We run bomb clearance crews for railways, airlines and city police, and we're tired of waiting weeks for other people's spare parts. I want us to build our own tracked bomb disposal robot, with an arm and a gripper, about 60 a year. Our own technicians will maintain it from the back of a van. It's a premium product: a failure on a job costs far more than a better part does, but don't waste money on tooling that 60 a year can't carry.

It has to drive down a 450 mm aisle, turn on the spot inside a 1 m circle on a landing, and climb 40 degree stairs. Flat out I want 3.5 km/h. The weight target is 80 kg. The arm must hold 5 kg at 1.6 m ahead of the point it turns on, and grip things 100 mm thick. The last 250 mm is often through a car window or between seats, so the hand must go in dead straight with nothing swinging out beside it. Ahead matters most, but tell me honestly what it can do sideways. It works in rain and gets hosed down afterwards. If power is cut on a stair, everything must stop and stay put.

It runs on 24 V, like our charging gear, for two hours a charge, and the battery must swap by hand without tools. It should carry two of the crew's own tools. As for making it, we have a good general machine and fabrication shop with welding, printing and electronics benches. Around us are the usual foundries, forges, moulders, extruders, platers, heat treaters and gear cutters, plus distributors for motors and bearings.

**Design reasoning**

**What the stairs and the landing ask**

The assemblies add up to an estimated 91 kg, so I size the drives for 96 kg with the load. On a 40 degree stair the tracks must pull 96 × 9.81 × sin 40° = 605 N. Turning in a 1 m circle at 400 mm width allows a length of √(1000² − 400²) = 917 mm. A 5 kg load at 1.6 m wants far more length than that on the ground.

**Four swinging tracks, not two long ones**

Two fixed tracks 917 mm long, on end wheels of 110 mm radius, touch the ground about 350 mm ahead of the middle. With the turret 238 mm ahead of the middle, which leaves the deck to the battery, the arm and 5 kg at 1.6 m tip the robot forward with about 190 N m. The rest of an 80 kg robot holds it down with about 195 N m. One bump takes that margin.

Four triangular tracks that swing on the hips solve both problems. Laid out, the tip wheels stand 213 + 502 = 715 mm from the middle. Swung upright, the robot stands on its sprockets, 788 mm long and 400 mm wide, with a diagonal of 884 mm.

**Driving and lifting at the hips**

Each sprocket has a 17 N m right-angle gearmotor. The track's cord runs at 119 mm radius, so four give 571 N lasting and 1,345 N at their 40 N m peak. A 40 degree stair therefore lies just above the lasting rating. At 90 rpm the robot does 4.0 km/h.

With the weight shared by four tip wheels, each hip needs 96 × 9.81 / 4 × 0.52 = 122 N m. A 10.5 N m motor and a 28 to 1 worm at 58% give 170 N m. If the front pair takes all the weight, each needs 245 N m against a peak of 240, so the controller bars that pose. A tolerance ring slips at 350 N m to protect the teeth from shocks. The worms are case-hardened 16MnCr5. The throated bronze wheels are bought, because they need a special hob.

The track shaft runs inside the hollow 42CrMo4 flipper axle, so both motions share one hip. The tracks are natural rubber on an endless aramid ply, 60 mm wide. At 240 a year they justify a mould. A threaded strut tensions each one.

**An arm that goes in straight**

A plain two-link arm for 1.6 m needs an upper link of 1,600 − 60 − 568 − 290 = 682 mm. To push the hand straight in for the last 250 mm, its elbow would start about 370 mm off the line. The brief lets nothing swing out like that.

So the upper arm is a telescope with 290 mm of stroke: two eight-sided 6063 tubes, 54 and 70 mm across flats. It lies 100 mm to one side of the forearm's plane, so the forearm can fold past it.

The tubes slide on acetal pads. At each end two pads are shimmed, one has play, and one is sprung to follow bowed tubes. Run out level with the load, the pads and twist keys carry an estimated 3.4 kN and rub with 680 to 1,020 N. The motor and Tr16 × 4 screw give 2π × 2.1 / 0.004 × 0.35 = 1,150 N. That margin is thin. The screw locks itself, so this axis needs no brake.

**Two sizes of hollow joint drive**

Turret and shoulder share one drive; elbow and forearm roll share a smaller one. Each is a flat 160 to 1 strain wave reducer with a frameless motor, a spring brake and a hole through the middle for the cable. Ordinary gearmotors would need the cable outside, where it snags.

- Shoulder: 5 kg at the jaws needs about 205 N m at 1.6 m and about 250 N m fully out, arm included. The drive lasts at 245 and peaks at 328. Its brake holds 2.8 × 160 = 448 N m before losses.
- Turret: on a 15 degree cross slope it needs about 250 × sin 15° = 65 N m, from the same drive.
- Elbow: about 74 N m with the forearm level, only just under the 75 it can give lastingly; it peaks at 123.
- Forearm roll: about 16 N m with the wrist bent square, against 75.

**Wrist and jaws**

The wrist needs about 16 N m. A 12 N m actuator through an 11 to 17 chain gives 17.5 after losses, and lies back in the forearm where it weighs less on the joints. A second actuator rolls the gripper endlessly through a slip ring. An object held 100 mm off the axis takes 5 of its 12 N m.

One worm between two wheels closes both fingers. With 22 N m on each finger and a lever of 109 mm to the jaw's middle, the grip is 200 N. The jaws open to 122 mm.

**Making sixty a year**

- Hull sides, hip housings and the arm's hub and elbow head are milled 6061. Bearing seats need one set-up, and sixty a year pays for no die casting tool.
- The belly pan, deck, flat service covers and the battery's base and hood are laser-cut 5052. The pan's four bends save welding.
- The turret housing holds two drives behind curved 4.5 mm walls. Cut from solid, most of the block would be chips. Sand casting in A356 needs only a pattern and one core box; it asks for draft and 2.5 mm of stock on the main faces.
- Domes and humps are sintered PA12, which needs no tool.
- The eight-sided tubes need extrusion dies, and one order lasts for years.
- Motors, reducers, brakes, bearings, seals, chain and cells are bought.

**Power, stopping and cables**

The pack holds 25.2 V × 35 Ah = 882 Wh, which is two hours at a mean of 441 W. Two contactors in series feed the motors, and either one cuts them. The spring brakes then close.

One trunk runs up through the hollow joints. In the telescope it is coiled round the push tube, in a room that opens from 90 to 380 mm. Keyed plugs under covers part it at the arm's links.

**Building and mending it**

The hips go into their side plates first, then the plates onto the pan. The electronics tray follows, then turret, deck, arm, flippers and battery. The deck is only a lid, so every hull lead can be plugged from above. A track comes off sideways once the outer sprocket half and outer wheel discs are off. The battery lifts out after two thumb screws and its hand-tightened plug.

**Check against the brief**

- 450 mm aisle: met, 400 mm.
- 1 m turning circle: met by geometry, 884 mm, with the flippers up and the arm upright and facing ahead. A front flipper can't stand upright beside a turned arm. The torque to scrub round is to be tested.
- 40 degree stairs: enough pull for short climbs, above the lasting rating. Before release the motors' maker must say how long they can give it; if that is too short, they must grow. Grip to be tested.
- 3.5 km/h: met, 4.0.
- 80 kg: missed, an estimated 91. Four driven flippers are the price of the stairs and the reach. I see no cheap way to lose 11 kg, so before I release it for production you must choose: take 91, or give up some reach or load so that the arm and its drives can shrink. I must first work out how much that saves, as the bought parts of all four hollow drives weigh only about 12 kg. The model still has the arm and its drives at full size.
- 5 kg at 1.6 m ahead: not shown yet. The shoulder needs 205 of its 245 N m, but on estimated weights the elbow needs 74 of 75 and the wrist 16 of 17.5. I must weigh forearm and hand before release, and enlarge any drive that falls short. The jaw's middle reaches 1,828 mm, where the shoulder works at short duty.
- Sideways, on a level floor: the controller stops the arm at an estimated 1,150 mm with the upper arm raised and 750 mm with it level. This is the cost of a narrow robot.
- 100 mm objects: met, 122 mm.
- 250 mm straight entry: met, 290 mm along the upper arm's own line. Pad friction to be tested; above 1,150 N the telescope needs a stronger motor.
- Rain and hosing: gaskets, shaft seals and flange sealant; to be tested.
- Stop and hold: brakes on every axis except the self-locking telescope. At 40 degrees each track brake must hold 605 × 0.119 / 4 = 18 N m. Its rating isn't in the model, and must be fixed before I order the motors. Holding on a stair to be tested.
- 24 V: met, 25.2 V nominal. The pack charges to 7 × 4.2 = 29.4 V; please tell me whether your charging gear gives that. Two hours: the mean draw on a job is to be worked out against the 441 W, then tested.
- Battery swap without tools: met.
- Repair from the van, with no long wait for spares: not shown. Pressed and bonded joints need a bench, so I must list which assemblies to carry, and get delivery times for bought parts.
- Two tools: met, one holder on each side, for tools up to about 50 mm wide. A wider one would meet an upright front flipper.
- Cost: not costed. Besides jigs and fixtures, the dedicated tools are the track mould, the casting pattern with its core box and the extrusion dies.

design.py (build123d, millimetres) builds the pieces and their assembly, and ends with product, the parts list, where each made piece names the folder of its shop programs. Its other words: bodies: what moves as one, the first standing still; joins: how the copies of a body hold; joints: a tree, each at 0 in the pose drawn; stops: copies that meet at the end of a range; couples: gears, screws, belts and cables; cables: drawn only; order: each copy with the way it comes from, and how far; show: about six seconds of the product at work; yearly: how many are made in a year; spec: the ratings, loads, sizes and flows of such a product; drives: what moves each axis; tools: tool points with their payload. Part 1 of 5:

FILE: design.py
"""Four-flipper bomb disposal robot with a seven-axis telescopic arm."""

import math
from collections import defaultdict, namedtuple
from functools import cache, partial

from build123d import *


# ---------------------------------------------------------------- sizes
TURRET_YAW, ARM_RISE, ARM_OUT, FOREARM_RISE, FOREARM_ROLL, WRIST_BEND, JAW_OPEN = -20, 61.5, 125, 7, 50, -26, 20

LEAD = 0.5  # lead-in of seats, spigots and shaft ends
PLAY = 0.04  # off the diameter of a spigot
WIDE_PLAY = 0.1  # and of one over 80 that goes into a milled housing
GASKET_T, GASKET_GAP = 1, 0.8  # flat rubber as cut, and squeezed by a fifth
DOG_THREAD, DOG_D, DOG_L, DOG_HOLE = 9, 4, 3, 4.2  # set screw with dog point, ISO 4028 M6 x 12
TIGHT = 0.02  # interference of dowels, and of the axle bearings in their N7 bores
SHIM_T = 0.5  # shims as drawn; each is chosen from 0.1 to 1 at assembly
PLUG_HOLE = 8  # for grommets and blind plugs
SNUG = 0.01  # interference of the other bearing seats: k5 on a shaft, N7 in a bore
PITCH = {3: 0.5, 4: 0.7, 5: 0.8, 6: 1, 8: 1.25}
CLEARANCE = {3: 3.4, 4: 4.5, 5: 5.5, 6: 6.6, 8: 8.4}
COUNTERBORE = {3: 6, 4: 7.5, 5: 9, 6: 11}
CAP_HEAD = {3: 5.5, 4: 7, 5: 8.5, 6: 10, 8: 13}
PANEL_HOLE = 22.3  # for 22 mm panel devices, IEC 60947-5-1

# Hull. Hip coordinates: x along the hull, y up from the hip axis, z out from the robot's middle plane
HIP_X, HIP_Z = 213, 220
HULL_HALF, HULL_SIDE, HULL_LOW, HULL_HIGH, HULL_CHIN = 335, 120, -55, 77, 55
SIDE_T, SIDE_SKIN, SIDE_RIM = 10, 4, 15
SIDE_IN, SIDE_MID = HULL_SIDE - SIDE_T, HULL_SIDE - SIDE_T / 2
PAN_T, PAN_BEND, DECK_T, BASE_T = 3, 4, 3, 8
HULL_TOP = HIP_Z + HULL_HIGH
DECK_Z = HULL_TOP + GASKET_GAP + DECK_T
DECK_END, DECK_GAP = 116, 0.5  # the turret base begins here, just ahead of the deck
LEDGE_X, LEDGE_T, LEDGE_SCREWS = (102, 127), 6, [(121.5, 52 * k) for k in range(-2, 3)]
LEDGE_RELIEF, DECK_FRONT_SCREWS = ((14, 2.4), (7, 1.2)), [(108.5, 52 * k) for k in (-1, 0, 1)]  # half width and thickness over each flipper motor
SILL, SILL_Y = 10, (-40, 0, 40)  # the bars under the deck's rear edge and the turret base's front edge, and their screws
EDGE_X = (30, 95, 135, 200, 265, 322)  # M5 in the side plates' upper edges, both ways from the middle
FLOOR_X = (-250, -125, 0, 125, 250)
END_Y = (20, 55)
PANEL_Z = 262
PANEL_Y = {"Data socket": 85, "Stop button": 42, "Camera": 0, "Main switch": -40, "Power socket": -80}
AERIAL_X = -265

# Electronics on a tray that stands on the hull's floor
TRAY_X, TRAY_HALF, TRAY_T, TRAY_LIFT, TRAY_EAR = (-262, 186), 56, 3, 95, 5
HULL_FLOOR = HIP_Z + HULL_LOW
TRAY_Z = HULL_FLOOR + TRAY_LIFT + TRAY_T
TRAY_POSTS = [(x, y) for x in (-140, -30, 140) for y in (-59.5, 59.5)]
BOARD_T, BOARD_LIFT, BOARD_SCREW_HOLE = 1.6, 6, 3.2
POWER_BOARD, POWER_BOARD_X = (150, 100), -15
POWER_BOARD_HOLES = [(x, y) for x in (-70, 70) for y in (-45, 45)]
Module = namedtuple("Module", "x y length width height")
MODULES = {"Main fuse": Module(-232, -35, 50, 24, 24), "Second contactor": Module(-182, -26, 32, 40, 28), "Contactor": Module(-140, -26, 32, 40, 28),
           "Dump resistor": Module(-145, 36, 36, 20, 14), "Radio": Module(-200, 24, 54, 40, 20), "Computer": Module(140, 0, 84, 86, 26)}
RESISTOR = Module(99, 0, 150, 50, 16)  # the brake resistor lies on the pan's floor, which takes its heat
RESISTOR_SCREWS = [(RESISTOR.x + x, y) for x in (-60, 60) for y in (-18, 18)]
# Sockets of the power board, from its middle. All plugs go in from above the tray, with 25 mm or more free in front of each
BOARD_SOCKETS = {"Motor bus": (-66, -28), "Battery return": (-46, -2), "Contactor": (-70, -5), "Stop button": (-70, 14), "Dump resistor": (-70, 32),
                 "Computer": (70, -24), "Arm": (68, 0), "Arm signals": (70, 17), "Nose": (70, 32), "Brake resistor": (-POWER_BOARD_X, -33),
                 **{f"{end} {side} {what}": (s * x - POWER_BOARD_X, t * 33) for end, s in (("front", 1), ("rear", -1)) for side, t in (("left", 1), ("right", -1)) for what, x in (("track", 13), ("flipper", 33))}}

# Battery and tool rack
BATTERY_X, BATTERY_L, BATTERY_HALF, BATTERY_H = -138, 360, 106, 66
BATTERY_BASE_T, HOOD_T, BATTERY_END_T, BATTERY_TAB = 3, 2, 8, 20
RAIL_Y, RAIL_W, RAIL_H = 68, 16, 10
RAIL_SCREWS = (-150, 0, 150)
BATTERY_Z = DECK_Z + RAIL_H
CELLS, CELL_FRAME_T, CELL_PAD_T, CELL_MAT_T = (330, 190, 58), 12, 6, 1  # the pad is squeezed to 5
RUNNER_L, RUNNER_W, RUNNER_T, RUNNER_SCREWS = 300, 12, 4, (-120, 0, 120)
STUD_D, THUMB_H = 7, 84
STRIP_X, STRIP_Y, STRIP_L, STRIP_W, STRIP_H = 35, 42, 260, 10, 4
HANDLE_SPAN, HANDLE_OUT, HANDLE_D, HANDLE_Y = 100, 30, 10, 30
RACK_X, RACK_Y, RACK_HALF, RACK_W, RACK_T, RACK_H = 66, 102, 160, 36, 10, 122
RACK_BARS, RACK_BAR_D = (88, 108), 14  # heights over the deck
HOLDER_W, HOLDER_T, HOLDER_LOW, HOLDER_HIGH = 26, 6, 58, 182

# Hip drive
Gear = namedtuple("Gear", "module teeth worm width")  # worm: pitch diameter of a single-start worm
HIP_GEAR = Gear(3, 28, 24, 20)  # DIN 3996: flanks 550 MPa of 660 at 170 N m; roots 84 MPa of 128 in shear when the clutch slips
WORM_Y, WORM_Z = (HIP_GEAR.module * HIP_GEAR.teeth + HIP_GEAR.worm) / 2, 86
CASE_IN, CASE_R, CASE_HALF, CASE_TOP, CASE_ROOM, CASE_FLOOR = 59, 52, 54, 76, 93, 76
CASE_SCREWS = [(s * x, y) for x, y in ((41, -35), (47, 26), (30, 70)) for s in (1, -1)]
WORM_SCREWS = [(a * 17, b * 19.5) for a in (1, -1) for b in (1, -1)]
TRACK_MOTOR_SCREWS = [(a * 24, b * 32) for a in (1, -1) for b in (1, -1)]
READER_SCREWS = [(6.5, 39), (-6.5, 39)]
FLANGE_D, FLANGE_IN, FLANGE_SPIGOT = 96, 103, 84
AXLE_D, AXLE_IN, AXLE_OUT, AXLE_LIP, AXLE_PCD = 50, 61, 134, 61, 68
WORM_PILOT = 4  # the pilots of the worm's cap and motor reach this deep
SHAFT_D, SHAFT_END = 20, 186

# Flipper
TRACK_Z, TRACK_W, TRACK_T, CLEAT_H, CLEATS, LUG_W, LUG_H = 170, 60, 5, 11, 62, 26, 9
CORD_W, CORD_T, CORD_PIN, CORD_GRIP = 52, 1.2, 3, 3  # the ply of cords in the band, and the mould's forked pins that hold its edges
SPROCKET_R, SPROCKET_W, SPOKES, SPOKE_T, SPROCKET_HUB, SPROCKET_RIM = 116.5, 26, 14, 4.5, 42, 10
SPOKE_END, SPOKE_LOW, CAP_D, CAP_SEAT, KEYWAY_TO = SPROCKET_R - 16, 12, 56, 18, SHAFT_D / 2 + 2.8
WHEEL_R, WHEEL_X, WHEEL_HOLE, WHEEL_PCD = 67, (132, 502), 27, 84
CAP_RING, CAP_FLANGE, CAP_PCD = (53, 1.5), (82, 1.5), 71  # the hub cap's O-ring, its flange and its ring of screws
WHEEL_Y = WHEEL_R + TRACK_T + CLEAT_H - HIP_Z
BEAM_T, BEAM_LOW, BEAM_HIGH, FIN_T, FIN_X = 20, -172, -142, 12, (236, 362)
GUIDE_X, GUIDE_SCREWS, BEAM_POCKET = (165, 470), (205, 318, 430), (12, 24)
ARM_DIP, ARM_IN, ARM_OUTER = -15.3, 128, 142
STRUT_X, STRUT_HALF, STRUT_TOP, STRUT_POCKET, KNOB_X, STRUT_TRAVEL = (135, 212), 22, 191, 9, 170, 6
STRUT_SCREWS = [(x, y) for x in (146, 201) for y in (-13, 13)]
STRUT_DOWELS = [(x, 0) for x, _ in STRUT_SCREWS[::2]]
ROD_D, ROD_X, ROD_BORE, ROD_FLAT, RING_NUT = 30, (150, 302), (18, 236), 12.5, (44, 12)
ROD_BOLT, ROD_DOWELS = 280, (265, 295)  # the dowels carry the beam's moment: 5.7 kN each in double shear when the clutch slips
ROD_KEY, ROD_KEYWAY = (6, 28, 174), (6.05, ROD_D / 2 + 2.8)  # a feather key takes the twist of skid steering

# Arm drives. The output face lies on z = 0 and the motor hangs below it
Drive = namedtuple("Drive", "od length teeth pcd screw out out_pcd out_screw motor stack coil gap bore can leads brake brake_h dowel board spread")
LARGE = Drive(126, 46, 101.6, 116, 5, 98, 76, 6, 85, 23, 5.5, 63, 51, 91, 35, 80, 20, (6, 16), 80, 78)
SMALL = Drive(85, 40, 63.5, 76, 4, 62, 48, 4, 60, 18, 4.5, 43, 33, 65, 25.5, 58, 15, (5, 14), 60, 36)
RATIO, DRIVE_SCREWS, DRIVE_STEP, OUT_PILOT, CAN_FLANGE, CAN_END = 160, 8, 3, 2, 5, 8.5
ROTOR_JOURNAL, ROTOR_BORE, CABLE_TUBE, CABLE_TUBE_WALL = 25, 17, 15, 1.5
ROTOR_TOP, ROTOR_CLAMP_T, ROTOR_CLAMP_PCD = -14, 1.5, 44  # the shaft ends in a second bearing, inside the reducer's output flange
BAFFLE_T, BAFFLE_GAP, BAFFLE_HUB, ROTOR_SEAL, SEAL_RING = 2, 2, 41, (30, 37, 4), (-4, 3)  # a wall and a seal keep the reducer's grease from the motor and the brake
ANGLE_RING, ANGLE_RING_GAP = (22, 4), 0.5
DRIVER_PCD, LEAD_R = 50, 25.5
DRIVER_HOLE, DRIVER_TURN, PIGTAIL_PITCH = 14, 30, 6
DRIVER_SOCKETS = {"Bus in": (24, 214), "Bus out": (23, 192), "Motor": (LEAD_R, 60)}  # radius and angle
RIM_SOCKET = 5  # the sockets of brake and Hall sensors stand so far in from the board's rim, spread to each side of the motor's leads
ARM_FUSES, FOREARM_FUSE, TRUNK_PLUG, HAND_PLUG = Module(-68, -4, 56, 40, 24), (34, 18, 16), (26, 14, 8), (14, 9, 12)

# Turret
TURRET_X, SHOULDER_AHEAD, SHOULDER_Z = 238, 60, 534
BASE_TOP, BASE_SUNK, NOSE_SUNK = HULL_TOP + BASE_T, 5.5, 4.5  # and the counterbores of the base's own screws and the nose's
NOSE_X, NOSE_HALF, NOSE_TOP, NOSE_WALL, NOSE_CUT = (-116, 100), 99, 352, 3.5, 44  # from the turret axis
NOSE_SCREWS = [(x, s * y) for x, y in ((-107, 90), (72, 72)) for s in (1, -1)]
NOSE_DEVICES, NOSE_CAMERA_Z, NOSE_LEAD = {"Camera": -18, "Lamp": 18}, 327, 78
RING_D, RING_H, RING_PCD, FOOT_D = 196, 14, 183, 150
FOOT_Z = BASE_TOP + LARGE.length + CAN_FLANGE
TURRET_BACK, TURRET_TOP, TURRET_CHIN, TURRET_HALF, TURRET_WALL, TURRET_EDGE = -138, 615, 442, 57, 4.5, 15
NECK_D, NECK_Z, DRUM_D, TURRET_FACE = 108, 437, 136, 60
DOME_D, DOME_FACE, DOME_FLANGE, DOME_H, DOME_PCD = 112, 77, 8, 35, 97
HATCH, HATCH_Z, MAST_X = (30, 46), 484, -55
SIDE_COVER, SIDE_COVER_T, SIDE_COVER_RIM, SIDE_COVER_FACE, SIDE_COVER_BOSS = (92, 110), 3, 12, 55.5, (8, 6)  # on the turret's left side

# Upper arm. Arm coordinates: x along the link, z toward the robot's right
ARM_Z, UPPER_ARM, STROKE = 100, 620, 290
HUB_R, HUB_FACE, HUB_OUT, HUB_NECK, HUB_SOCKET, HUB_COVER = 66, 64, 136, (92, 36), 50, 118
HUB_SCREWS = [(78, -7), (78, 7)]
INNER_AF, OUTER_AF, TUBE_WALL, TUBE_CORNER = 54, 70, 3, 8.5
INNER_END, OUTER_START, OILING_X = 570, 133, 205
SOCKET_PLAY = 0.4  # the tubes are extruded to 0.3 across flats, and bonded into their sockets in a jig
PAD_L, PAD_W, PAD_T, PAD_SPAN, PAD_SUNK, PAD_PEG, PAD_SHIM = 30, 16, 4.65, 20, 2.8, 7, 0.3
SPRING_PAD_T, LEAF_T, LEAF_BOW, LEAF_FREE_BOW = 3.55, 0.6, 0.5, 1.3  # the leaf presses with 75 N, and gives 0.5 more at 120 N
RIB, KEY_PLAY = 3, 0.3  # two tip pads run between ribs in the outer tube, as keys against twist
SEAT_X, SEAT_T, SEAT_D, SCREW_PIN, SCREW_COLLAR = 175, 12, 47.7, 17, 22
ANCHOR_X, ANCHOR_BORE, DUCT_D, DUCT_WALL, GRIP_L = 470, 33, 7, 0.5, 8  # the cable's fixed end, and the duct that leads to it
TELESCOPE_MOTOR_L, COIL_R, COIL_TURNS, COIL_LEAD_IN = 112, 19.5, 9, (19, 65)  # length and angle of the bend at each end of the coil
COIL_ENDS, COIL_BUSH = ((21.3, 157.5), (22.7, 112.5)), 12  # radius and angle, from y toward z
NUT_X, NUT_D, NUT_L, PUSH_D = 200, 25, 30, 30  # run in
HEAD_R, HEAD_BACK, HEAD_Z, HEAD_SOCKET, HEAD_COVER = 45, 120, (56, 144), 48, 79
HEAD_SCREWS = [(-104, 11.5), (-68, -11.5)]  # their dogs end beside the track of the tip pads
PUSH_SEAT, ELBOW_FACE, HEAD_ROOM = 12, 26, 45

# Forearm and hand
ROOT_D, ROOT_BACK, ROLL_FACE, ROOT_FLAT, ROOT_ROOM, ROOT_CAP = 92, -44, 156, 28, 58, 74
FORE_W, FORE_WALL, FORE_CORNER, FORE_X, SPIGOT_L = 60, 2.5, 6, (164, 368), (30, 40)
WRIST_X, BLOCK_END, HUMP_H = 568, 455, 32
WRIST_MOTOR, WRIST_MOTOR_CAP, JAW_MOTOR_L = (54, 84), (46, 14), 100
CHAIN_PITCH, CHAIN_LINKS, CHAIN_TEETH, CHAIN_SPAN, CHAIN_Z = 8, 50, (11, 17), 143.8, 50.5  # roller chain 05B-1
PITCH_MOTOR_X = WRIST_X - CHAIN_SPAN
PLATE_R, PLATE_START, PLATE_Z, PLATE_FLOOR, COVER_T = 31, 392, (32, 55.5), 36, 2
GUARD_T, LID_T, LID_ROOM = 0.5, 7, 4  # the hand's cable runs in the chain cover, behind a guard
LID_Z = PLATE_Z[1] + GUARD_T
PLATE_SCREWS = [(PITCH_MOTOR_X + a, b) for a in (-24, 20) for b in (-26, 26)]
PLATE_POSTS = [(475, 0), (530, 0)]
HUMP_SCREWS = [(x, y) for x in (380, 448) for y in (-24, 24)]
WRIST_PCD, CLAMP_PCD, WRIST_MOTOR_PCD = 18.5, 47, 32
HAND_W, HAND_X, HAND_EDGE, TAIL_END = 60, (-14, 82), 10, -107
RETAINER_T, ROLL_SEAL, LEAD_SEAL = 6, (45, 52, 4), (6, 17.7)  # the camera lead's seal: diameter, and radius of its place
SLIP_RING, SLIP_COLLAR, HAND_HATCH_X = (42, -4, 32), (34, 5.5), 12  # diameter, from and to; the rotor's collar
HAND_LEAD, HAND_LEAD_W = (26.5, -63), 7  # radius and angle of the leads' channel
PALM_X, PALM_HALF, GRIP_GAP, GRIP_PLATE_T, GRIP_PCD = (146, 160), 29, 28, 4, 49  # the palm stands as far out as the slip ring and the jaw motor need
JAW_GEAR = Gear(2, 18, 18, 13)  # DIN 3996: flanks 560 MPa of 660 at 22 N m; roots 41 MPa of 128 in shear at 32
PIVOT_X, PIVOT_Y, BRIDGE_X = 181, (JAW_GEAR.module * JAW_GEAR.teeth + JAW_GEAR.worm) / 2, (197, 214)
PALM_SCREWS, BRIDGE_SCREWS, CAMERA_SCREWS = [(155.5, -21), (155.5, 21)], [(209, -7.5), (209, 7.5)], [(175, 0), (195, 0)]
FINGER_L, FINGER_W, STEM_W, JAW_L, JAW_PAD = 130, 27.6, 16, 42, 2
JAW_TIP, JAW_HOLLOW, JAW_KNEE, JAW_RANGE = 10, 24, 10, 31  # behind a flat tip the face falls back, so that it stands parallel on a load of 100; clear opening 122
JAW_PINS, JAW_BORE = [(0, 10), (0, -10)], 8.05
WRIST_KEY, DRIVE_PIN = (4, 18, 13.2), (3, 12, 8.5)  # width, length, and place from the motor's face
MOTOR_SHAFT, KEY_SUNK = 12, 2.5  # shaft of the wrist and flipper motors, and the depth of its keyseat
MOTOR_KEYWAY = MOTOR_SHAFT / 2 + 1.8

# ---------------------------------------------------------------- features that many pieces share
UP, DOWN, PLUS_X, MINUS_X, PLUS_Y, MINUS_Y = Rot(), Rot(180, 0, 0), Rot(0, 90, 0), Rot(0, -90, 0), Rot(-90, 0, 0), Rot(90, 0, 0)
ON_Z = (Align.CENTER, Align.CENTER, Align.MIN)


def polar(radius, angle):
    return radius * math.cos(math.radians(angle)), radius * math.sin(math.radians(angle))


def circle(pcd, count, start=0, centre=(0, 0)):
    return [(centre[0] + x, centre[1] + y) for x, y in (polar(pcd / 2, start + k * 360 / count) for k in range(count))]


def at(points, z=0, way=UP):
    """Places at the points (x, y) of one height, or (x, y, z); each one's z points the given way, out of the work."""
    return [Pos(*(p if len(p) == 3 else (*p, z))) * way for p in points]


def on(frame, places):
    return [frame * place for place in places]


def half_section(points):
    return Face(Wire.make_polygon([(r, 0, z) for r, z in points]))


def turned(start, outside, inside=(), lead=LEAD):
    """Half section of a turned piece about z. Steps are (diameter, up to z), or (from diameter, to diameter, up to z). Outer corners get a lead-in."""
    def side(steps):
        points, z = [], start
        for *d, to in steps:
            points += [Vector(d[0] / 2, z), Vector(d[-1] / 2, to)]
            z = to
        return [p for k, p in enumerate(points) if not k or (p - points[k - 1]).length > 1e-6]
    loop, points = side(outside) + side(inside or [(0, outside[-1][-1])])[::-1], []
    for a, p, b in zip(loop[-1:] + loop, loop, loop[1:] + loop[:1]):
        come, go = p - a, b - p
        square = abs(come.dot(go)) < 1e-6 and come.cross(go).Z > 0
        size = min(lead, 0.3 * come.length, 0.3 * go.length)
        points += [p - come.normalized() * size, p + go.normalized() * size] if square and p.X > 0 and size >= 0.2 else [p]
    return half_section([(p.X, p.Y) for p in points])


def spun(points):
    return Solid.revolve(half_section([(0, points[0][1]), *points, (0, points[-1][1])]), 360, Axis.Z)


Drilling = namedtuple("Drilling", "kind d depth sunk", defaults=[0])
HOLE_TABLE = []  # the holes of the pieces built so far, each with its place
plain, reamed, seat, threaded, tapped, clear, countersunk = (partial(Drilling, kind) for kind in ("plain", "reamed", "seat", "threaded", "tapped", "clear", "countersunk"))


@cache
def hole_shape(hole):
    """A seat has a lead-in. threaded goes through; tapped is blind, and drilled two pitches deeper. sunk: a counterbore, or the drilled end of a reamed hole."""
    kind, d, depth, sunk = hole
    if kind == "seat":
        return spun([(d / 2 + LEAD, 0), (d / 2, -LEAD), *[(d / 2, -depth)] * (depth > LEAD)])
    if kind == "countersunk":
        return spun([(1.12 * d, 0), (CLEARANCE[d] / 2, CLEARANCE[d] / 2 - 1.12 * d), (CLEARANCE[d] / 2, -depth)])
    if kind == "clear":
        head = [(COUNTERBORE[d] / 2, 0), (COUNTERBORE[d] / 2, -sunk)] if sunk else []
        return spun([*head, (CLEARANCE[d] / 2, -sunk), (CLEARANCE[d] / 2, -depth)])
    core, more = (d - PITCH[d], 2 * PITCH[d]) if kind == "tapped" else (d - 0.2, sunk)
    return spun([(d / 2, 0), (d / 2, -depth), *[(core / 2, -depth), (core / 2, -depth - more)] * (more > 0)])


def cut(shape, places):
    with Locations(*places):
        add(shape, mode=Mode.SUBTRACT)


def holes(hole, places):
    HOLE_TABLE.extend((hole, place) for place in places)
    cut(hole_shape(hole), places)


def rod(d, low, high, x=0, y=0, mode=Mode.ADD):
    with Locations((x, y, low)):
        Cylinder(d / 2, high - low, align=ON_Z, mode=mode)


def block(xs, ys, zs, mode=Mode.ADD):
    with Locations((min(xs), min(ys), min(zs))):
        Box(*(abs(b - a) for a, b in (xs, ys, zs)), align=Align.MIN, mode=mode)


def ring_groove(d, low, high, outer):
    revolve(half_section([(d / 2, low), (outer / 2, low), (outer / 2, high), (d / 2, high)]), Axis.Z, mode=Mode.SUBTRACT)


def outline(corners, plane=Plane.XY):
    """A face through corners (x, y) or (x, y, radius)."""
    area = sum(a[0] * b[1] - a[1] * b[0] for a, b in zip(corners, corners[1:] + corners[:1]))
    face = Face(Wire.make_polygon([c[:2] for c in (corners if area > 0 else corners[::-1])]))
    for x, y, *radius in corners:
        if radius and radius[0]:
            face = face.fillet_2d(radius[0], [min(face.vertices(), key=lambda v: math.hypot(v.X - x, v.Y - y))])
    return plane * face


def rounded(xs, ys, radius, plane=Plane.XY):
    return outline([(xs[0], ys[0], radius), (xs[1], ys[0], radius), (xs[1], ys[1], radius), (xs[0], ys[1], radius)], plane)


def mirrored(half):
    """Corners of an outline that is symmetric about the x axis, from those above it."""
    return [*half, *[(x, -y, *r) for x, y, *r in half[::-1] if y]]


def level(z):
    return Plane.XY.offset(z)


def round_corners(sketch, radius, inside):
    """Rounds the sharp inside or outside corners of the sketch that is being drawn."""
    face, corners = sketch.sketch_local.faces()[0], []
    for v in face.vertices():
        around = sum(face.is_inside((v.X + x, v.Y + y, 0)) for x, y in circle(0.2, 36, 3))
        if around > 19 if inside else around < 17:
            corners.append(v)
    fillet(corners, radius)


def belt_outline(wheels):
    """The face inside a taut band round the wheels (x, y, radius), listed anticlockwise."""
    runs = band_runs(wheels)
    edges = []
    for (x, y, r), (_, came, a0), (leave, reach, a1) in zip(wheels, runs[-1:] + runs, runs):
        mid = Vector(x, y) + Vector(*polar(r, a0 + (a1 - a0) % 360 / 2))
        edges += [Edge.make_three_point_arc(came, mid, leave), Edge.make_line(leave, reach)]
    return Face(Wire(edges))


def band_runs(wheels):
    """For each straight run of a band: where it starts, where it ends, and the angle of its outward normal."""
    runs = []
    for (x0, y0, r0), (x1, y1, r1) in zip(wheels, wheels[1:] + wheels[:1]):
        normal = math.degrees(math.atan2(y1 - y0, x1 - x0) - math.acos((r0 - r1) / math.hypot(x1 - x0, y1 - y0)))
        runs.append((Vector(x0, y0) + Vector(*polar(r0, normal)), Vector(x1, y1) + Vector(*polar(r1, normal)), normal))
    return runs


def keyseat(width, length, radius, z, depth, side=Plane.YZ):
    """A keyseat to DIN 6885 in a shaft along z, on its +x side unless another is given."""
    with BuildSketch(side.offset(radius)) as slot:
        with Locations((0, z)):
            SlotOverall(length, width, rotation=90)
    extrude(slot.sketch, -depth, mode=Mode.SUBTRACT)


def ring_gasket(d, bore, screws, size):
    with BuildPart() as gasket:
        rod(d, 0, GASKET_T)
        holes(plain(bore, GASKET_T), at([(0, 0)], GASKET_T))
        holes(clear(size, GASKET_T), at(screws, GASKET_T))
    return gasket.part


def keyway(width, to, low, high):
    block((0, to), (-width / 2, width / 2), (low, high), Mode.SUBTRACT)


def lead_angle(gear):
    return math.degrees(math.atan(gear.module / gear.worm))


def throated_rim(gear, bore):
    """A right-handed worm wheel, 20 degrees, about z = 0, with a tooth on +x. Its rim and its flanks wrap round the worm."""
    m, pitch_r, pressure, side = gear.module, gear.module * gear.teeth / 2, math.radians(20), gear.width / 2
    base, root, outside, worm_x = pitch_r * math.cos(pressure), pitch_r - 1.25 * m, pitch_r + 1.25 * m, pitch_r + gear.worm / 2
    involute = lambda a: math.tan(a) - a
    half_gap = lambda r: math.degrees((math.pi + 0.35) * m / 4 / pitch_r - involute(pressure) + involute(math.acos(min(base / r, 1))))
    flank = [polar(r, half_gap(r)) for r in (root + (outside + 0.2 - root) * k / 4 for k in range(5))]
    other = [(x, -y) for x, y in flank]
    gap = Face(Wire([Edge.make_spline(flank), Edge.make_line(flank[-1], other[-1]), Edge.make_spline(other[::-1]), Edge.make_line(other[0], flank[0])]))
    hob = Axis((worm_x + 5 * m, 0, 0), (0, 1, 0))  # the flanks are drawn as arcs, flatter than they are hobbed
    with BuildPart() as rim:
        rod(2 * outside, -side, side)
        Torus(worm_x, gear.worm / 2 - m, mode=Mode.SUBTRACT)
        cut(Solid.revolve(gap.rotate(hob, -45), 90, hob), [Rot(0, 0, (k + 0.5) * 360 / gear.teeth) * Rot(-lead_angle(gear), 0, 0) for k in range(gear.teeth)])
        rod(bore, -side, side, mode=Mode.SUBTRACT)
    return rim.part


def worm_thread(gear, centre, turns):
    """Cuts a right-handed thread; a groove lies on +x at the centre."""
    lead, root, over = math.pi * gear.module, gear.worm / 2 - 1.25 * gear.module, gear.worm / 2 + gear.module + 0.5
    half = lambda r: lead / 4 + (r - gear.worm / 2) * math.tan(math.radians(20))
    groove = half_section([(root, -half(root)), (over, -half(over)), (over, half(over)), (root, half(root))])
    turn = Solid.sweep(groove, Wire([Edge.make_helix(lead, lead, gear.worm / 2)]), is_frenet=True)
    for k in range(-turns, turns):
        cut(turn, [Pos(0, 0, centre + k * lead)])


def chain_radius(teeth):
    return CHAIN_PITCH / 2 / math.sin(math.pi / teeth)


def chain_wheel(teeth, z):
    """Outline of a sprocket for 05B chain, ISO 606, with a gap on +x."""
    r, edges = chain_radius(teeth), []
    for k in range(teeth):
        gap = Rot(0, 0, k * 360 / teeth) * Pos(r, 0, z)
        point = lambda x, y, place=gap: (place * Pos(x, y)).position
        seat_end, flank, crest = polar(2.6, 118), (0.4, 3.0), (2.0, 3.75)
        after = point(crest[0], -crest[1], Rot(0, 0, 360 / teeth) * gap)
        edges += [Edge.make_three_point_arc(*[point(x, -y) for x, y in (crest, flank, seat_end)]),
                  Edge.make_three_point_arc(point(seat_end[0], -seat_end[1]), point(-2.6, 0), point(*seat_end)),
                  Edge.make_three_point_arc(*[point(*p) for p in (seat_end, flank, crest)]), Edge.make_line(point(*crest), after)]
    return Face(Wire(edges))


def octagon_corners(flats, corner):
    return [(*polar(flats / 2 / math.cos(math.pi / 8), 22.5 + 45 * k), corner) for k in range(8)]


def octagon(flats, corner, plane=Plane.XY):
    return outline(octagon_corners(flats, corner), plane)


# ---------------------------------------------------------------- hull
def hull_corners(grow, radius):
    """The hull's side view, from the upper front corner down and round to the upper rear one."""
    x, y, cut = HULL_HALF + grow, HULL_LOW - grow, HULL_CHIN + grow * (2 - math.sqrt(2))
    front = [(x, HULL_HIGH), (x, y + cut, radius), (x - cut, y, radius)]
    return front + [(-a, *rest) for a, *rest in front[::-1]]


def edge_screws(side):
    return [(s * x, side * SIDE_MID) for x in EDGE_X for s in (1, -1)]


SILL_X, SILL_WALL_Y = SILL / 2 - HULL_HALF, (-62, -20, 20, 62)
DECK_SCREWS = [p for side in (1, -1) for p in edge_screws(side) if p[0] < DECK_END] + [(SILL_X, y) for y in SILL_Y]
BASE_SCREWS = [p for side in (1, -1) for p in edge_screws(side) if p[0] > DECK_END]
FRONT_SILL_SCREWS = [(-SILL_X, y) for y in SILL_Y]


def pan_screws(z, out):
    """Where the belly pan is screwed to the edge of a side plate."""
    ends = [at([(s * (HULL_HALF + out), y, z) for y in END_Y], way=way) for s, way in ((1, PLUS_X), (-1, MINUS_X))]
    return at([(x, HULL_LOW - out, z) for x in FLOOR_X], way=MINUS_Y) + ends[0] + ends[1]


def make_side_plate():
    with BuildPart() as plate:
        extrude(outline(hull_corners(0, PAN_BEND + 1), level(SIDE_IN)), SIDE_T)
        low, high, clear_of_hip = HULL_LOW + SIDE_RIM, HULL_HIGH - SIDE_RIM, CASE_HALF + 4
        extrude(rounded((clear_of_hip - HIP_X, HIP_X - clear_of_hip), (low, high), 10, level(SIDE_IN)), SIDE_T - SIDE_SKIN, mode=Mode.SUBTRACT)
        for s in (1, -1):
            near, far = s * (HIP_X + clear_of_hip), s * (HULL_HALF - SIDE_RIM)
            extrude(outline([(near, high, 9), (near, low, 9), (far, low + abs(far - near), 9), (far, high, 9)], level(SIDE_IN)), SIDE_T - SIDE_SKIN, mode=Mode.SUBTRACT)
            holes(seat(FLANGE_SPIGOT, SIDE_T), at([(s * HIP_X, 0)], SIDE_IN, DOWN))
            holes(clear(6, SIDE_T), at([(s * HIP_X + x, y) for x, y in CASE_SCREWS], HULL_SIDE))
        holes(tapped(5, 10), at([(x, HULL_HIGH, SIDE_MID) for x, _ in edge_screws(1)], way=PLUS_Y))
        holes(tapped(4, 10), pan_screws(SIDE_MID, 0))
    return plate.part


def make_belly_pan():
    with BuildPart() as pan:
        extrude(outline(hull_corners(PAN_T, PAN_BEND + PAN_T) + hull_corners(0, PAN_BEND)[::-1]), HULL_SIDE, both=True)
        for s in (1, -1):
            holes(clear(4, PAN_T), pan_screws(s * SIDE_MID, PAN_T))
        holes(clear(4, PAN_T), at([(x, HULL_LOW - PAN_T, y) for x, y in TRAY_POSTS + RESISTOR_SCREWS], way=MINUS_Y))
        holes(plain(PLUG_HOLE, PAN_T), at([(0, HULL_LOW - PAN_T, 0)], way=MINUS_Y))  # the drain
        for s, way in ((1, PLUS_X), (-1, MINUS_X)):
            holes(clear(4, PAN_T), at([(s * (HULL_HALF + PAN_T), HULL_HIGH - SILL / 2, y) for y in SILL_WALL_Y], way=way))
        holes(plain(PANEL_HOLE, PAN_T), at([(-HULL_HALF - PAN_T, PANEL_Z - HIP_Z, -y) for y in PANEL_Y.values()], way=MINUS_X))
    return pan.part


RAIL_HOLES = [(BATTERY_X + x, s * RAIL_Y) for x in RAIL_SCREWS for s in (1, -1)]
RACK_HOLES = [(RACK_X + x, s * RACK_Y) for x in (-10, 10) for s in (1, -1)]
AERIAL_LEAD = (-317, -100)


def deck_outline(end):
    back = -HULL_HALF - PAN_T
    return outline(mirrored([(back, HULL_SIDE, 3), (end, HULL_SIDE, 0)]))


def make_deck():
    with BuildPart() as deck:
        extrude(deck_outline(DECK_END - DECK_GAP), DECK_T)
        holes(clear(5, DECK_T), at(DECK_SCREWS + RACK_HOLES, DECK_T))
        holes(clear(4, DECK_T), at(RAIL_HOLES + DECK_FRONT_SCREWS, DECK_T))
        holes(plain(PLUG_HOLE, DECK_T), at([AERIAL_LEAD], DECK_T))
    return deck.part


def make_deck_gasket():
    with BuildPart() as gasket:
        extrude(deck_outline(DECK_END), GASKET_T)
        extrude(rounded((SILL + 1 - HULL_HALF, LEDGE_X[0] + 1), (1 - SIDE_IN, SIDE_IN - 1), 3), GASKET_T, mode=Mode.SUBTRACT)
        holes(clear(5, GASKET_T), at(DECK_SCREWS, GASKET_T))
        holes(clear(4, GASKET_T), at(DECK_FRONT_SCREWS, GASKET_T))
    return gasket.part


def make_deck_ledge():  # carries the gasket across the hull, and takes the screws of the deck's front edge
    with BuildPart() as ledge:
        block(LEDGE_X, (0.15 - SIDE_IN, SIDE_IN - 0.15), (-LEDGE_T, 0))
        for half, left in LEDGE_RELIEF:
            for y in (WORM_Z, -WORM_Z):
                block(LEDGE_X, (y - half, y + half), (-LEDGE_T, -left), Mode.SUBTRACT)
        holes(clear(3, LEDGE_T, 3.5), at(LEDGE_SCREWS, -LEDGE_T, DOWN))
        holes(threaded(4, LEDGE_T), at(DECK_FRONT_SCREWS))
    return ledge.part


def make_deck_sill():  # ties an end wall of the pan to the deck or the turret base
    with BuildPart() as sill:
        block((-SILL / 2, SILL / 2), (0.15 - SIDE_IN, SIDE_IN - 0.15), (-SILL, 0))
        holes(threaded(5, SILL), at([(0, y) for y in SILL_Y]))
        holes(threaded(4, SILL), at([(-SILL / 2, y, -SILL / 2) for y in SILL_WALL_Y], way=MINUS_X))
    return sill.part


def module_screws(m):
    return [(0, s * (m.width / 2 + 4.5)) for s in (1, -1)]


def make_tray():
    with BuildPart() as tray:
        extrude(rounded(TRAY_X, (-TRAY_HALF, TRAY_HALF), 4), -TRAY_T)
        for x, y in TRAY_POSTS[1::2]:
            extrude(rounded((x - 7, x + 7), (-y - TRAY_EAR, y + TRAY_EAR), 4), -TRAY_T)
        holes(clear(4, TRAY_T), at(TRAY_POSTS))
        holes(threaded(3, TRAY_T), at([(POWER_BOARD_X + x, y) for x, y in POWER_BOARD_HOLES] + [(m.x + x, m.y + y) for m in MODULES.values() for x, y in module_screws(m)]))
        extrude(rounded((POWER_BOARD_X - 68, POWER_BOARD_X + 68), (-36, 36), 8), -TRAY_T, mode=Mode.SUBTRACT)
        extrude(rounded((POWER_BOARD_X + 60, POWER_BOARD_X + 112), (-22, 22), 8), -TRAY_T, mode=Mode.SUBTRACT)  # the arm's trunk comes up here
    return tray.part


def make_power_board():
    with BuildPart() as board:
        extrude(rounded(*[(-size / 2, size / 2) for size in POWER_BOARD], 3), BOARD_T)
        holes(plain(BOARD_SCREW_HOLE, BOARD_T), at(POWER_BOARD_HOLES, BOARD_T))
        for name, (x, y) in list(BOARD_SOCKETS.items())[2:]:  # pegs of the Molex Mini-Fit and Micro-Fit sockets
            along, across = (4.2, 0) if name.endswith("track") else (0, {"Arm": 4.2, "Contactor": 5.35, "Computer": 8.35}.get(name, 0))
            pegs = sorted({(x - along, y - across), (x + along, y + across)})
            holes(plain(3, BOARD_T), at(pegs, BOARD_T))
    return board.part


# ---------------------------------------------------------------- battery and tool rack
END_X = BATTERY_L / 2 - BATTERY_END_T / 2
END_HALF, END_H = BATTERY_HALF - HOOD_T, BATTERY_H - HOOD_T
END_FLOOR_Y, END_SIDE_Z = (-86, 0, 86), (14, 48)
TAB_X, RUNNER_Y = (BATTERY_L + BATTERY_TAB) / 2, RAIL_Y - RAIL_W / 2 - 0.3 - RUNNER_W / 2
BATTERY_STUDS, THUMB_SCREWS = ([(x, s * RAIL_Y) for s in (1, -1)] for x in (TAB_X, -TAB_X))
RUNNER_HOLES = [(x, s * RUNNER_Y) for x in RUNNER_SCREWS for s in (1, -1)]
STRIP_SCREWS = (-110, 0, 110)
STRIP_HOLES = [(STRIP_X + x, s * STRIP_Y) for x in STRIP_SCREWS for s in (1, -1)]
BATTERY_SOCKET_Y, BATTERY_VENTS = -42, (-40, 40)


def make_battery_rail():
    half = BATTERY_L / 2 + BATTERY_TAB
    with BuildPart() as rail:
        block((-half, half), (-RAIL_W / 2, RAIL_W / 2), (0, RAIL_H))
        holes(threaded(4, RAIL_H), at([(x, 0) for x in RAIL_SCREWS], RAIL_H))
        holes(threaded(5, RAIL_H), at([(TAB_X, 0), (-TAB_X, 0)], RAIL_H))
    return rail.part


def make_battery_base():
    """Two slots in the front tongue find the studs, slide under their heads and stop on them. The rear tongue has none, so the pack won't seat reversed."""
    x, tab, slot = BATTERY_L / 2, RAIL_Y + 16, STUD_D / 2 + 0.15
    with BuildPart() as base:
        extrude(outline(mirrored([(-x - BATTERY_TAB, tab, 5), (-x, tab, 2), (-x, BATTERY_HALF, 1), (x, BATTERY_HALF, 1), (x, tab, 2), (x + BATTERY_TAB, tab, 5)])), BATTERY_BASE_T)
        cut(Solid.extrude(outline(mirrored([(0, slot), (4, slot), (11, slot + 6)])), (0, 0, BATTERY_BASE_T)), at(BATTERY_STUDS))
        holes(plain(2 * slot, BATTERY_BASE_T), at(BATTERY_STUDS, BATTERY_BASE_T))
        holes(clear(5, BATTERY_BASE_T), at(THUMB_SCREWS, BATTERY_BASE_T))
        holes(clear(4, BATTERY_BASE_T), at([(s * END_X, y) for s in (1, -1) for y in END_FLOOR_Y], BATTERY_BASE_T))
        holes(countersunk(3, BATTERY_BASE_T), at(RUNNER_HOLES, BATTERY_BASE_T))
    return base.part


def make_battery_runner():  # guides the pack between the rails
    x, y = RUNNER_L / 2, RUNNER_W / 2
    with BuildPart() as runner:
        extrude(outline(mirrored([(-x, y, 2), (x - 20, y, 10), (x, 2, 1)])), RUNNER_T)
        holes(threaded(3, RUNNER_T), at([(x, 0) for x in RUNNER_SCREWS], RUNNER_T))
    return runner.part


def cells_plan():
    return rounded((-CELLS[0] / 2, CELLS[0] / 2), (-CELLS[1] / 2, CELLS[1] / 2), 6)


def make_cell_frame():  # keeps the cells off the walls
    x = END_X - BATTERY_END_T / 2
    with BuildPart() as frame:
        extrude(rounded((-x, x), (-END_HALF, END_HALF), 2), CELL_FRAME_T)
        extrude(cells_plan(), CELL_FRAME_T, mode=Mode.SUBTRACT)
    return frame.part


def make_cell_mat():  # insulates the cells from the base and its screw heads
    with BuildPart() as mat:
        extrude(cells_plan(), CELL_MAT_T)
    return mat.part


def make_cell_pad():  # holds the cells down, and keeps the hood and its screw heads off them
    with BuildPart() as pad:
        extrude(rounded((30 - CELLS[0] / 2, CELLS[0] / 2 - 5), (-70, 70), 6), CELL_PAD_T)
        holes(plain(10, CELL_PAD_T), at(STRIP_HOLES, CELL_PAD_T))
    return pad.part


def hood_screws(x, out):
    return [place for s, way in ((1, PLUS_Y), (-1, MINUS_Y)) for place in at([(x, s * (END_HALF + out), z) for z in END_SIDE_Z], way=way)]


def battery_end(rear):
    half = BATTERY_END_T / 2
    with BuildPart() as end:
        extrude(outline([(-END_HALF, 0), (END_HALF, 0), (END_HALF, END_H, HOOD_T + 1), (-END_HALF, END_H, HOOD_T + 1)], Plane.YZ), half, both=True)
        extrude(rounded((14 - END_HALF, END_HALF - 14), (13, END_H - 6), 7, Plane.YZ.offset(half)), 3 - BATTERY_END_T, mode=Mode.SUBTRACT)
        holes(tapped(4, 9), at([(0, y) for y in END_FLOOR_Y], 0, DOWN) + hood_screws(0, 0))
        if rear:
            holes(clear(5, 3), at([(-half, HANDLE_Y + s * HANDLE_SPAN / 2, END_H - 18) for s in (1, -1)], way=MINUS_X))
        holes(plain(PANEL_HOLE, 3), at([(-half, y, END_H / 2 + 3) for y in ((BATTERY_SOCKET_Y,) if rear else BATTERY_VENTS)], way=MINUS_X))
    return end.part


def make_battery_front():
    return battery_end(False)


def make_battery_back():
    return battery_end(True)


def make_battery_hood():
    arch = lambda y, z, r: [(y, 0), (y, z, r), (-y, z, r), (-y, 0)]
    with BuildPart() as hood:
        extrude(outline(arch(BATTERY_HALF, BATTERY_H, 2 * HOOD_T) + arch(END_HALF, END_H, HOOD_T)[::-1], Plane.YZ), BATTERY_L / 2, both=True)
        holes(clear(4, HOOD_T), hood_screws(END_X, HOOD_T) + hood_screws(-END_X, HOOD_T))
        holes(clear(3, HOOD_T), at(STRIP_HOLES, BATTERY_H))
    return hood.part


def make_accessory_strip():
    with BuildPart() as strip:
        block((-STRIP_L / 2, STRIP_L / 2), (-STRIP_W / 2, STRIP_W / 2), (0, STRIP_H))
        holes(threaded(3, STRIP_H), at([(x, 0) for x in STRIP_SCREWS], STRIP_H))
    return strip.part


HANDLE_BEND = 15


def make_battery_handle():
    half, out = HANDLE_SPAN / 2, HANDLE_OUT + HANDLE_D / 2
    with BuildPart() as handle:
        with BuildLine(Plane.XZ) as path:
            FilletPolyline((-half, 0), (-half, out), (half, out), (half, 0), radius=HANDLE_BEND)
        with BuildSketch():
            with Locations((-half, 0)):
                Circle(HANDLE_D / 2)
        sweep(path=path.line)
        holes(tapped(5, 10), at([(-half, 0), (half, 0)], 0, DOWN))
    return handle.part


def make_rack_upright():
    half = RACK_W / 2
    with BuildPart() as upright:
        extrude(outline([(-half, 0), (half, 0), (half, RACK_H, 10), (-half, RACK_H, 10)]), RACK_T / 2, both=True)
        holes(reamed(RACK_BAR_D + 0.1, RACK_T), at([(0, y) for y in RACK_BARS], RACK_T / 2))
        holes(tapped(5, 11), at([(x - RACK_X, 0, 0) for x, _ in RACK_HOLES[::2]], way=MINUS_Y))
        holes(threaded(5, half - RACK_BAR_D / 2 + 1), at([(half, y, 0) for y in RACK_BARS], way=PLUS_X))
    return upright.part


def make_rack_bar():
    half = RACK_HALF - HOLDER_T
    with BuildPart() as bar:
        rod(RACK_BAR_D, -half, half)
        holes(tapped(6, 13), at([(0, 0)], half) + at([(0, 0)], -half, DOWN))
    return bar.part


def make_tool_holder():
    with BuildPart() as holder:
        with BuildSketch():
            with Locations((0, (HOLDER_LOW + HOLDER_HIGH) / 2)):
                SlotOverall(HOLDER_HIGH - HOLDER_LOW, HOLDER_W, rotation=90)
            with Locations((0, HOLDER_HIGH - 33)):
                SlotOverall(54, HOLDER_W - 12, rotation=90, mode=Mode.SUBTRACT)
        extrude(amount=HOLDER_T)
        holes(clear(6, HOLDER_T), at([(0, y) for y in RACK_BARS], HOLDER_T))
    return holder.part


# ---------------------------------------------------------------- hip drive
def worm_end(s, out=0):
    """The place at one end of the worm's bore, z pointing out."""
    return Pos(s * (CASE_HALF + out), WORM_Y, WORM_Z) * Rot(0, 90 * s, 0) * Rot(0, 0, 90)


READER = ((-11, 11), (29.5, 50), (CASE_IN, 66))


def make_hip_housing():
    with BuildPart() as case:
        with BuildSketch(level(CASE_IN)) as plan:
            Circle(CASE_R)
            add(outline([(CASE_HALF, CASE_TOP), (-CASE_HALF, CASE_TOP), (-CASE_HALF, 22), (-40, 8), (40, 8), (CASE_HALF, 22)]))
            with Locations(*CASE_SCREWS[:2]):
                Circle(7.5)
            round_corners(plan, 9, inside=True)
        extrude(amount=SIDE_IN - CASE_IN)
        holes(seat(FLANGE_D, SIDE_IN - FLANGE_IN), at([(0, 0)], SIDE_IN))
        rod(CASE_ROOM, CASE_FLOOR - 1, FLANGE_IN, mode=Mode.SUBTRACT)
        holes(seat(65 - TIGHT, 6), at([(0, 0)], CASE_FLOOR - 1))  # bearing 50 x 65 x 7
        holes(reamed(AXLE_LIP, CASE_FLOOR - 7 - CASE_IN), at([(0, 0)], CASE_FLOOR - 7))
        holes(seat(AXLE_LIP, LEAD), at([(0, 0)], CASE_IN, DOWN))
        extrude(rounded((READER[0][0] - 0.5, READER[0][1] + 0.5), (20, READER[1][1] + 4), 3.5, level(CASE_IN)), READER[2][1] - CASE_IN, mode=Mode.SUBTRACT)
        holes(tapped(3, 6), at(READER_SCREWS, READER[2][1], DOWN))
        holes(tapped(6, 12), at(CASE_SCREWS, SIDE_IN))
        holes(tapped(5, 11), at(TRACK_MOTOR_SCREWS, CASE_IN, DOWN))
        for s, depth in ((1, 2 * CASE_HALF), (-1, LEAD)):
            holes(seat(32 - SNUG, depth), [worm_end(s)])  # bearings 7201
            holes(tapped(4, 8), on(worm_end(s), at(WORM_SCREWS)))
    return case.part


def make_hip_flange():
    with BuildPart() as flange:  # pressed into the housing, just under its face; seats of the 50 x 65 x 7 bearing and the 55 x 68 x 8 seal
        revolve(turned(FLANGE_IN, [(FLANGE_D + 2 * TIGHT, SIDE_IN - 0.1), (FLANGE_SPIGOT - WIDE_PLAY, HULL_SIDE)], [(65 - TIGHT, SIDE_IN), (AXLE_LIP, HULL_SIDE - 8), (68, HULL_SIDE)]), Axis.Z)
    return flange.part


AXLE_DOWELS = [polar(AXLE_PCD / 2, a) for a in (22.5, 157.5)]  # they clock the swing arm and carry its torque: 5.1 kN each when the clutch slips
AXLE_CLIP = (47, CASE_FLOOR - 9.15, CASE_FLOOR - 7)  # groove to DIN 471, 50, for a ring without lugs


def make_flipper_axle():
    with BuildPart() as axle:  # the bore takes a bearing 6004 at each end
        revolve(turned(AXLE_IN, [(AXLE_D + SNUG, SIDE_IN), (55, ARM_IN - 7), (80, ARM_IN), (AXLE_D - PLAY, AXLE_OUT)], [(42 - SNUG, AXLE_IN + 12), (39, AXLE_OUT - 12), (42 - SNUG, AXLE_OUT)]), Axis.Z)
        ring_groove(*AXLE_CLIP, AXLE_D + 2)
        holes(threaded(6, 7), at(circle(AXLE_PCD, 8), ARM_IN))
        holes(reamed(6 - TIGHT, 7), at(AXLE_DOWELS, ARM_IN))
    return axle.part


SLIP_RING_D, HUB_RELIEF = 53, (56, 70, 1)


def make_worm_wheel():
    with BuildPart() as wheel:
        add(throated_rim(HIP_GEAR, 58).moved(Pos(0, 0, WORM_Z)))
        revolve(turned(CASE_FLOOR, [(63, FLANGE_IN)], [(SLIP_RING_D, FLANGE_IN)], 0), Axis.Z)
        inner, outer, deep = HUB_RELIEF
        for z in (CASE_FLOOR, FLANGE_IN - deep):  # at each end the hub bears on the bearing's inner ring alone
            ring_groove(inner, z, z + deep, outer)
    return wheel.part


WORM_BEARING = CASE_HALF - WORM_PILOT - 10
WORM_KEY, WORM_THREAD, WORM_END = (4, 18, CASE_HALF + 10), 20, CASE_HALF + 20.5


def hip_worm_blank():
    tip, neck = HIP_GEAR.worm + 2 * HIP_GEAR.module, 16.3
    return turned(-WORM_BEARING - 10, [(12 + SNUG, -WORM_BEARING), (neck, -WORM_THREAD), (tip, WORM_THREAD), (neck, WORM_BEARING), (12 + SNUG, WORM_BEARING + 10), (MOTOR_SHAFT - PLAY / 2, WORM_END)])

def make_hip_worm():
    with BuildPart() as worm:
        revolve(hip_worm_blank(), Axis.Z)
        worm_thread(HIP_GEAR, 0, 3)
        keyseat(*WORM_KEY[:2], MOTOR_SHAFT / 2, WORM_KEY[2], KEY_SUNK)
    return worm.part


WORM_PLATE = ((-21.8, 21.8), (-23.8, 23.8))


def make_worm_cap():
    with BuildPart() as cap:
        extrude(rounded(*WORM_PLATE, 4), 5)
        rod(32 - PLAY, SHIM_T - WORM_PILOT, 0)  # a shim in front of it sets the worm's bearings free of play
        rod(26, -WORM_PILOT, 0, mode=Mode.SUBTRACT)
        chamfer(cap.faces().sort_by(Axis.Z)[0].outer_wire().edges(), LEAD)
        holes(clear(4, 5), at(WORM_SCREWS, 5))
    return cap.part


MOTOR_KEY, SPROCKET_KEY = (5, 28, 41), (6, 28, TRACK_Z - 1)


def make_sprocket_shaft():
    with BuildPart() as shaft:
        revolve(turned(22, [(16 - PLAY / 2, AXLE_IN - 0.5), (SHAFT_D + SNUG, AXLE_IN + 12), (25, AXLE_OUT - 12), (SHAFT_D + SNUG, AXLE_OUT), (SHAFT_D - PLAY / 2, SHAFT_END)]), Axis.Z)
        holes(tapped(8, 14), at([(0, 0)], SHAFT_END))
        keyseat(*MOTOR_KEY[:2], 8, MOTOR_KEY[2], 3)
        keyseat(*SPROCKET_KEY[:2], SHAFT_D / 2, SPROCKET_KEY[2], 3.5)
    return shaft.part


# ---------------------------------------------------------------- flipper
def make_swing_arm():
    thick = ARM_OUTER - ARM_IN
    with BuildPart() as arm:
        with BuildSketch(level(ARM_IN)):
            add(belt_outline([(0, 0, 44), (STRUT_X[0], 0, STRUT_HALF)]))
            add(rounded((STRUT_X[0] - 20, STRUT_X[1]), (-STRUT_HALF, STRUT_HALF), 5))
        extrude(amount=thick)
        holes(seat(AXLE_D, AXLE_OUT - ARM_IN), at([(0, 0)], ARM_IN, DOWN))
        holes(seat(35, thick), at([(0, 0)], ARM_OUTER))  # seal 25 x 35 x 7
        holes(clear(6, thick, 8), at(circle(AXLE_PCD, 8), ARM_OUTER))
        holes(reamed(6.02, 9.5, 1), at(AXLE_DOWELS, ARM_IN, DOWN))
        holes(clear(6, thick, 6.5), at(STRUT_SCREWS, ARM_IN, DOWN))
        holes(reamed(6 - TIGHT, thick), at(STRUT_DOWELS, ARM_OUTER))
        extrude(outline(mirrored([(54, 26, 7), (122, 15, 7)]), level(ARM_IN)), thick - 5, mode=Mode.SUBTRACT)
    return arm.part


def make_strut_block():
    with BuildPart() as strut:
        extrude(outline([(-STRUT_HALF, ARM_OUTER), (STRUT_HALF, ARM_OUTER), (STRUT_HALF, STRUT_TOP, 12), (-STRUT_HALF, STRUT_TOP, 12)], Plane.YZ.offset(STRUT_X[0])), STRUT_X[1] - STRUT_X[0])
        holes(seat(ROD_D, STRUT_X[1] - STRUT_X[0]), at([(STRUT_X[1], 0, TRACK_Z)], way=PLUS_X))
        block(STRUT_X, (0, ROD_KEYWAY[1]), (TRACK_Z - ROD_KEYWAY[0] / 2, TRACK_Z + ROD_KEYWAY[0] / 2), Mode.SUBTRACT)
        holes(tapped(6, 14.5), at(STRUT_SCREWS, ARM_OUTER, DOWN))
        holes(reamed(6.02, 8.5, 1), at(STRUT_DOWELS, ARM_OUTER, DOWN))
        extrude(rounded((STRUT_X[0] + 20, STRUT_X[1] - 20), (5 - STRUT_HALF, STRUT_HALF - 5), 6.5, level(ARM_OUTER)), STRUT_POCKET, mode=Mode.SUBTRACT)
        holes(threaded(6, 10), at([(KNOB_X, 0)], STRUT_TOP))
    return strut.part


ROD_THREAD, ROD_FORK = (206, 240), 252  # M30 x 1.5
KNOB_FLAT = (KNOB_X - STRUT_TRAVEL - 3, KNOB_X + STRUT_TRAVEL + 3)


def make_strut_rod():
    with BuildPart() as strut:
        revolve(turned(ROD_X[0], [(ROD_D - 0.06, ROD_THREAD[0]), (ROD_D, ROD_THREAD[1]), (27.5, ROD_X[1])], [ROD_BORE, (0, ROD_X[1])], 0.8), Axis.Z)
        ring_groove(27.5, ROD_THREAD[0] - 3, ROD_THREAD[0], ROD_D + 2)
        block((ROD_FLAT, ROD_D), (-ROD_D, ROD_D), KNOB_FLAT, Mode.SUBTRACT)  # the knob's screw bears here, and ends the travel 1.6 before the middle wheel would meet the sprocket
        keyseat(*ROD_KEY[:2], ROD_D / 2, ROD_KEY[2], 3.5, Plane.XZ)
        block((12, ROD_D), (-ROD_D, ROD_D), (ROD_FORK + 4, ROD_X[1]), Mode.SUBTRACT)
        extrude(rounded((-FIN_T / 2 - 0.05, FIN_T / 2 + 0.05), (ROD_FORK - 4, ROD_X[1] + 10), 5.2, Plane.XZ), ROD_D, both=True, mode=Mode.SUBTRACT)
        holes(clear(8, 12), at([(12, 0, ROD_BOLT)], way=PLUS_X))
        holes(threaded(8, ROD_D / 2), at([(0, 0, ROD_BOLT)], way=PLUS_X))
        holes(reamed(6 - TIGHT, 12 + ROD_D / 2), at([(12, 0, z) for z in ROD_DOWELS], way=PLUS_X))
    return strut.part


def nut_rim(angle, radius=RING_NUT[0] / 2):
    return Rot(0, 0, angle) * Pos(radius, 0, RING_NUT[1] / 2) * PLUS_X


def make_ring_nut():
    with BuildPart() as nut:  # M30 x 1.5, turned with a hook spanner and locked by a brass-tipped screw
        revolve(turned(0, [RING_NUT], [(ROD_D, RING_NUT[1])], 0.8), Axis.Z)
        holes(plain(4, 3), [nut_rim(60 * k) for k in range(1, 6)])
        holes(threaded(4, 8), [nut_rim(0)])
    return nut.part


def beam_pockets(depth, ends=0):
    """Lightens the beam or the guide from the face in which they meet, between their screws"""
    stations = [GUIDE_X[0] - 4, *GUIDE_SCREWS, GUIDE_X[1] + 4]
    for near, far in list(zip(stations, stations[1:]))[ends:len(stations) - 1 - ends]:
        pocket = rounded((near + 9, far - 9), (-BEAM_POCKET[0] / 2, BEAM_POCKET[0] / 2), 5.5, Plane.XZ.offset(-BEAM_LOW))
        extrude(pocket, abs(depth), dir=(0, depth, 0), mode=Mode.SUBTRACT)


def make_wheel_beam():
    near, far = WHEEL_X
    fin = [(FIN_X[0], BEAM_HIGH), (FIN_X[0], BEAM_HIGH - 5), (FIN_X[1], BEAM_HIGH - 5), (FIN_X[1], BEAM_HIGH), (352, BEAM_HIGH, 12),
           (297, -82, 20), (294, -64, 12), (276, -48, 10), (274, 0, 6), (256, 0, 6), (255, -44, 10), (248, -56, 10), (248, BEAM_HIGH, 8.5)]
    with BuildPart() as beam:
        with BuildSketch() as side:
            add(outline([(near, BEAM_HIGH), (near - 8, BEAM_HIGH - 12), (near + 14, BEAM_LOW, 10), (far - 14, BEAM_LOW, 10), (far + 8, BEAM_HIGH - 12), (far, BEAM_HIGH)]))
            with Locations((near, WHEEL_Y), (far, WHEEL_Y)):
                Circle(21)
            round_corners(side, 9, inside=True)
        extrude(amount=BEAM_T / 2, both=True)
        extrude(outline(fin), FIN_T / 2, both=True)
        holes(seat(28 - SNUG, BEAM_T), at([(x, WHEEL_Y) for x in WHEEL_X], BEAM_T / 2))  # flanged bearings F6001
        holes(clear(8, FIN_T), at([polar(ROD_BOLT, ARM_DIP)], FIN_T / 2))
        holes(reamed(6.02, FIN_T), at([polar(r, ARM_DIP) for r in ROD_DOWELS], FIN_T / 2))
        beam_pockets(BEAM_POCKET[1])
        holes(tapped(5, 11), at([(x, BEAM_LOW, 0) for x in GUIDE_SCREWS], way=MINUS_Y))
    return beam.part


GUIDE_LOW = WHEEL_Y - WHEEL_R + LUG_H + 0.5


def make_track_guide():
    with BuildPart() as guide:
        extrude(outline([(GUIDE_X[0], BEAM_LOW), (GUIDE_X[0], BEAM_LOW - 10, 3), (GUIDE_X[0] + 25, GUIDE_LOW, 30), (GUIDE_X[1] - 25, GUIDE_LOW, 30), (GUIDE_X[1], BEAM_LOW - 10, 3), (GUIDE_X[1], BEAM_LOW)]), BEAM_T / 2, both=True)
        beam_pockets(GUIDE_LOW + 7 - BEAM_LOW, ends=1)
        holes(clear(5, BEAM_LOW - GUIDE_LOW, BEAM_LOW - GUIDE_LOW - 10), at([(x, GUIDE_LOW, 0) for x in GUIDE_SCREWS], way=MINUS_Y))
    return guide.part


WHEEL_HUB, WHEEL_RIM, WHEEL_FACE = BEAM_T / 2 + 1.5, LUG_W / 2 + 1, SPROCKET_W  # from the track's middle
WHEEL_WEB, RIM_CHAMFER, WHEEL_EYE = 4, 0.8, (22, 1.5)
WHEEL_SCREW = WHEEL_FACE - WHEEL_EYE[1]


def make_wheel_disc():
    with BuildPart() as disc:
        revolve(turned(WHEEL_RIM, [(2 * WHEEL_R, WHEEL_FACE)], lead=RIM_CHAMFER), Axis.Z)
        rod(2 * WHEEL_R - 10, WHEEL_RIM, WHEEL_FACE - WHEEL_WEB, mode=Mode.SUBTRACT)
        rod(24, WHEEL_RIM, WHEEL_FACE)
        rod(16, WHEEL_HUB, WHEEL_RIM)
        holes(seat(12, 7.5), at([(0, 0)], WHEEL_HUB, DOWN))
        holes(plain(*WHEEL_EYE), at([(0, 0)], WHEEL_FACE))
        holes(countersunk(6, 6.5), at([(0, 0)], WHEEL_SCREW))
        holes(plain(WHEEL_HOLE, WHEEL_WEB), at(circle(WHEEL_PCD, 6), WHEEL_FACE))
    return disc.part


def make_wheel_axle():
    end, collar = WHEEL_HUB + 6.5, WHEEL_HUB - 8
    with BuildPart() as axle:
        revolve(turned(-end, [(12 - PLAY / 2, -WHEEL_HUB), (12 + SNUG, -collar), (15, collar), (12 + SNUG, WHEEL_HUB), (12 - PLAY / 2, end)]), Axis.Z)
        holes(tapped(6, 11), at([(0, 0)], end) + at([(0, 0)], -end, DOWN))
    return axle.part
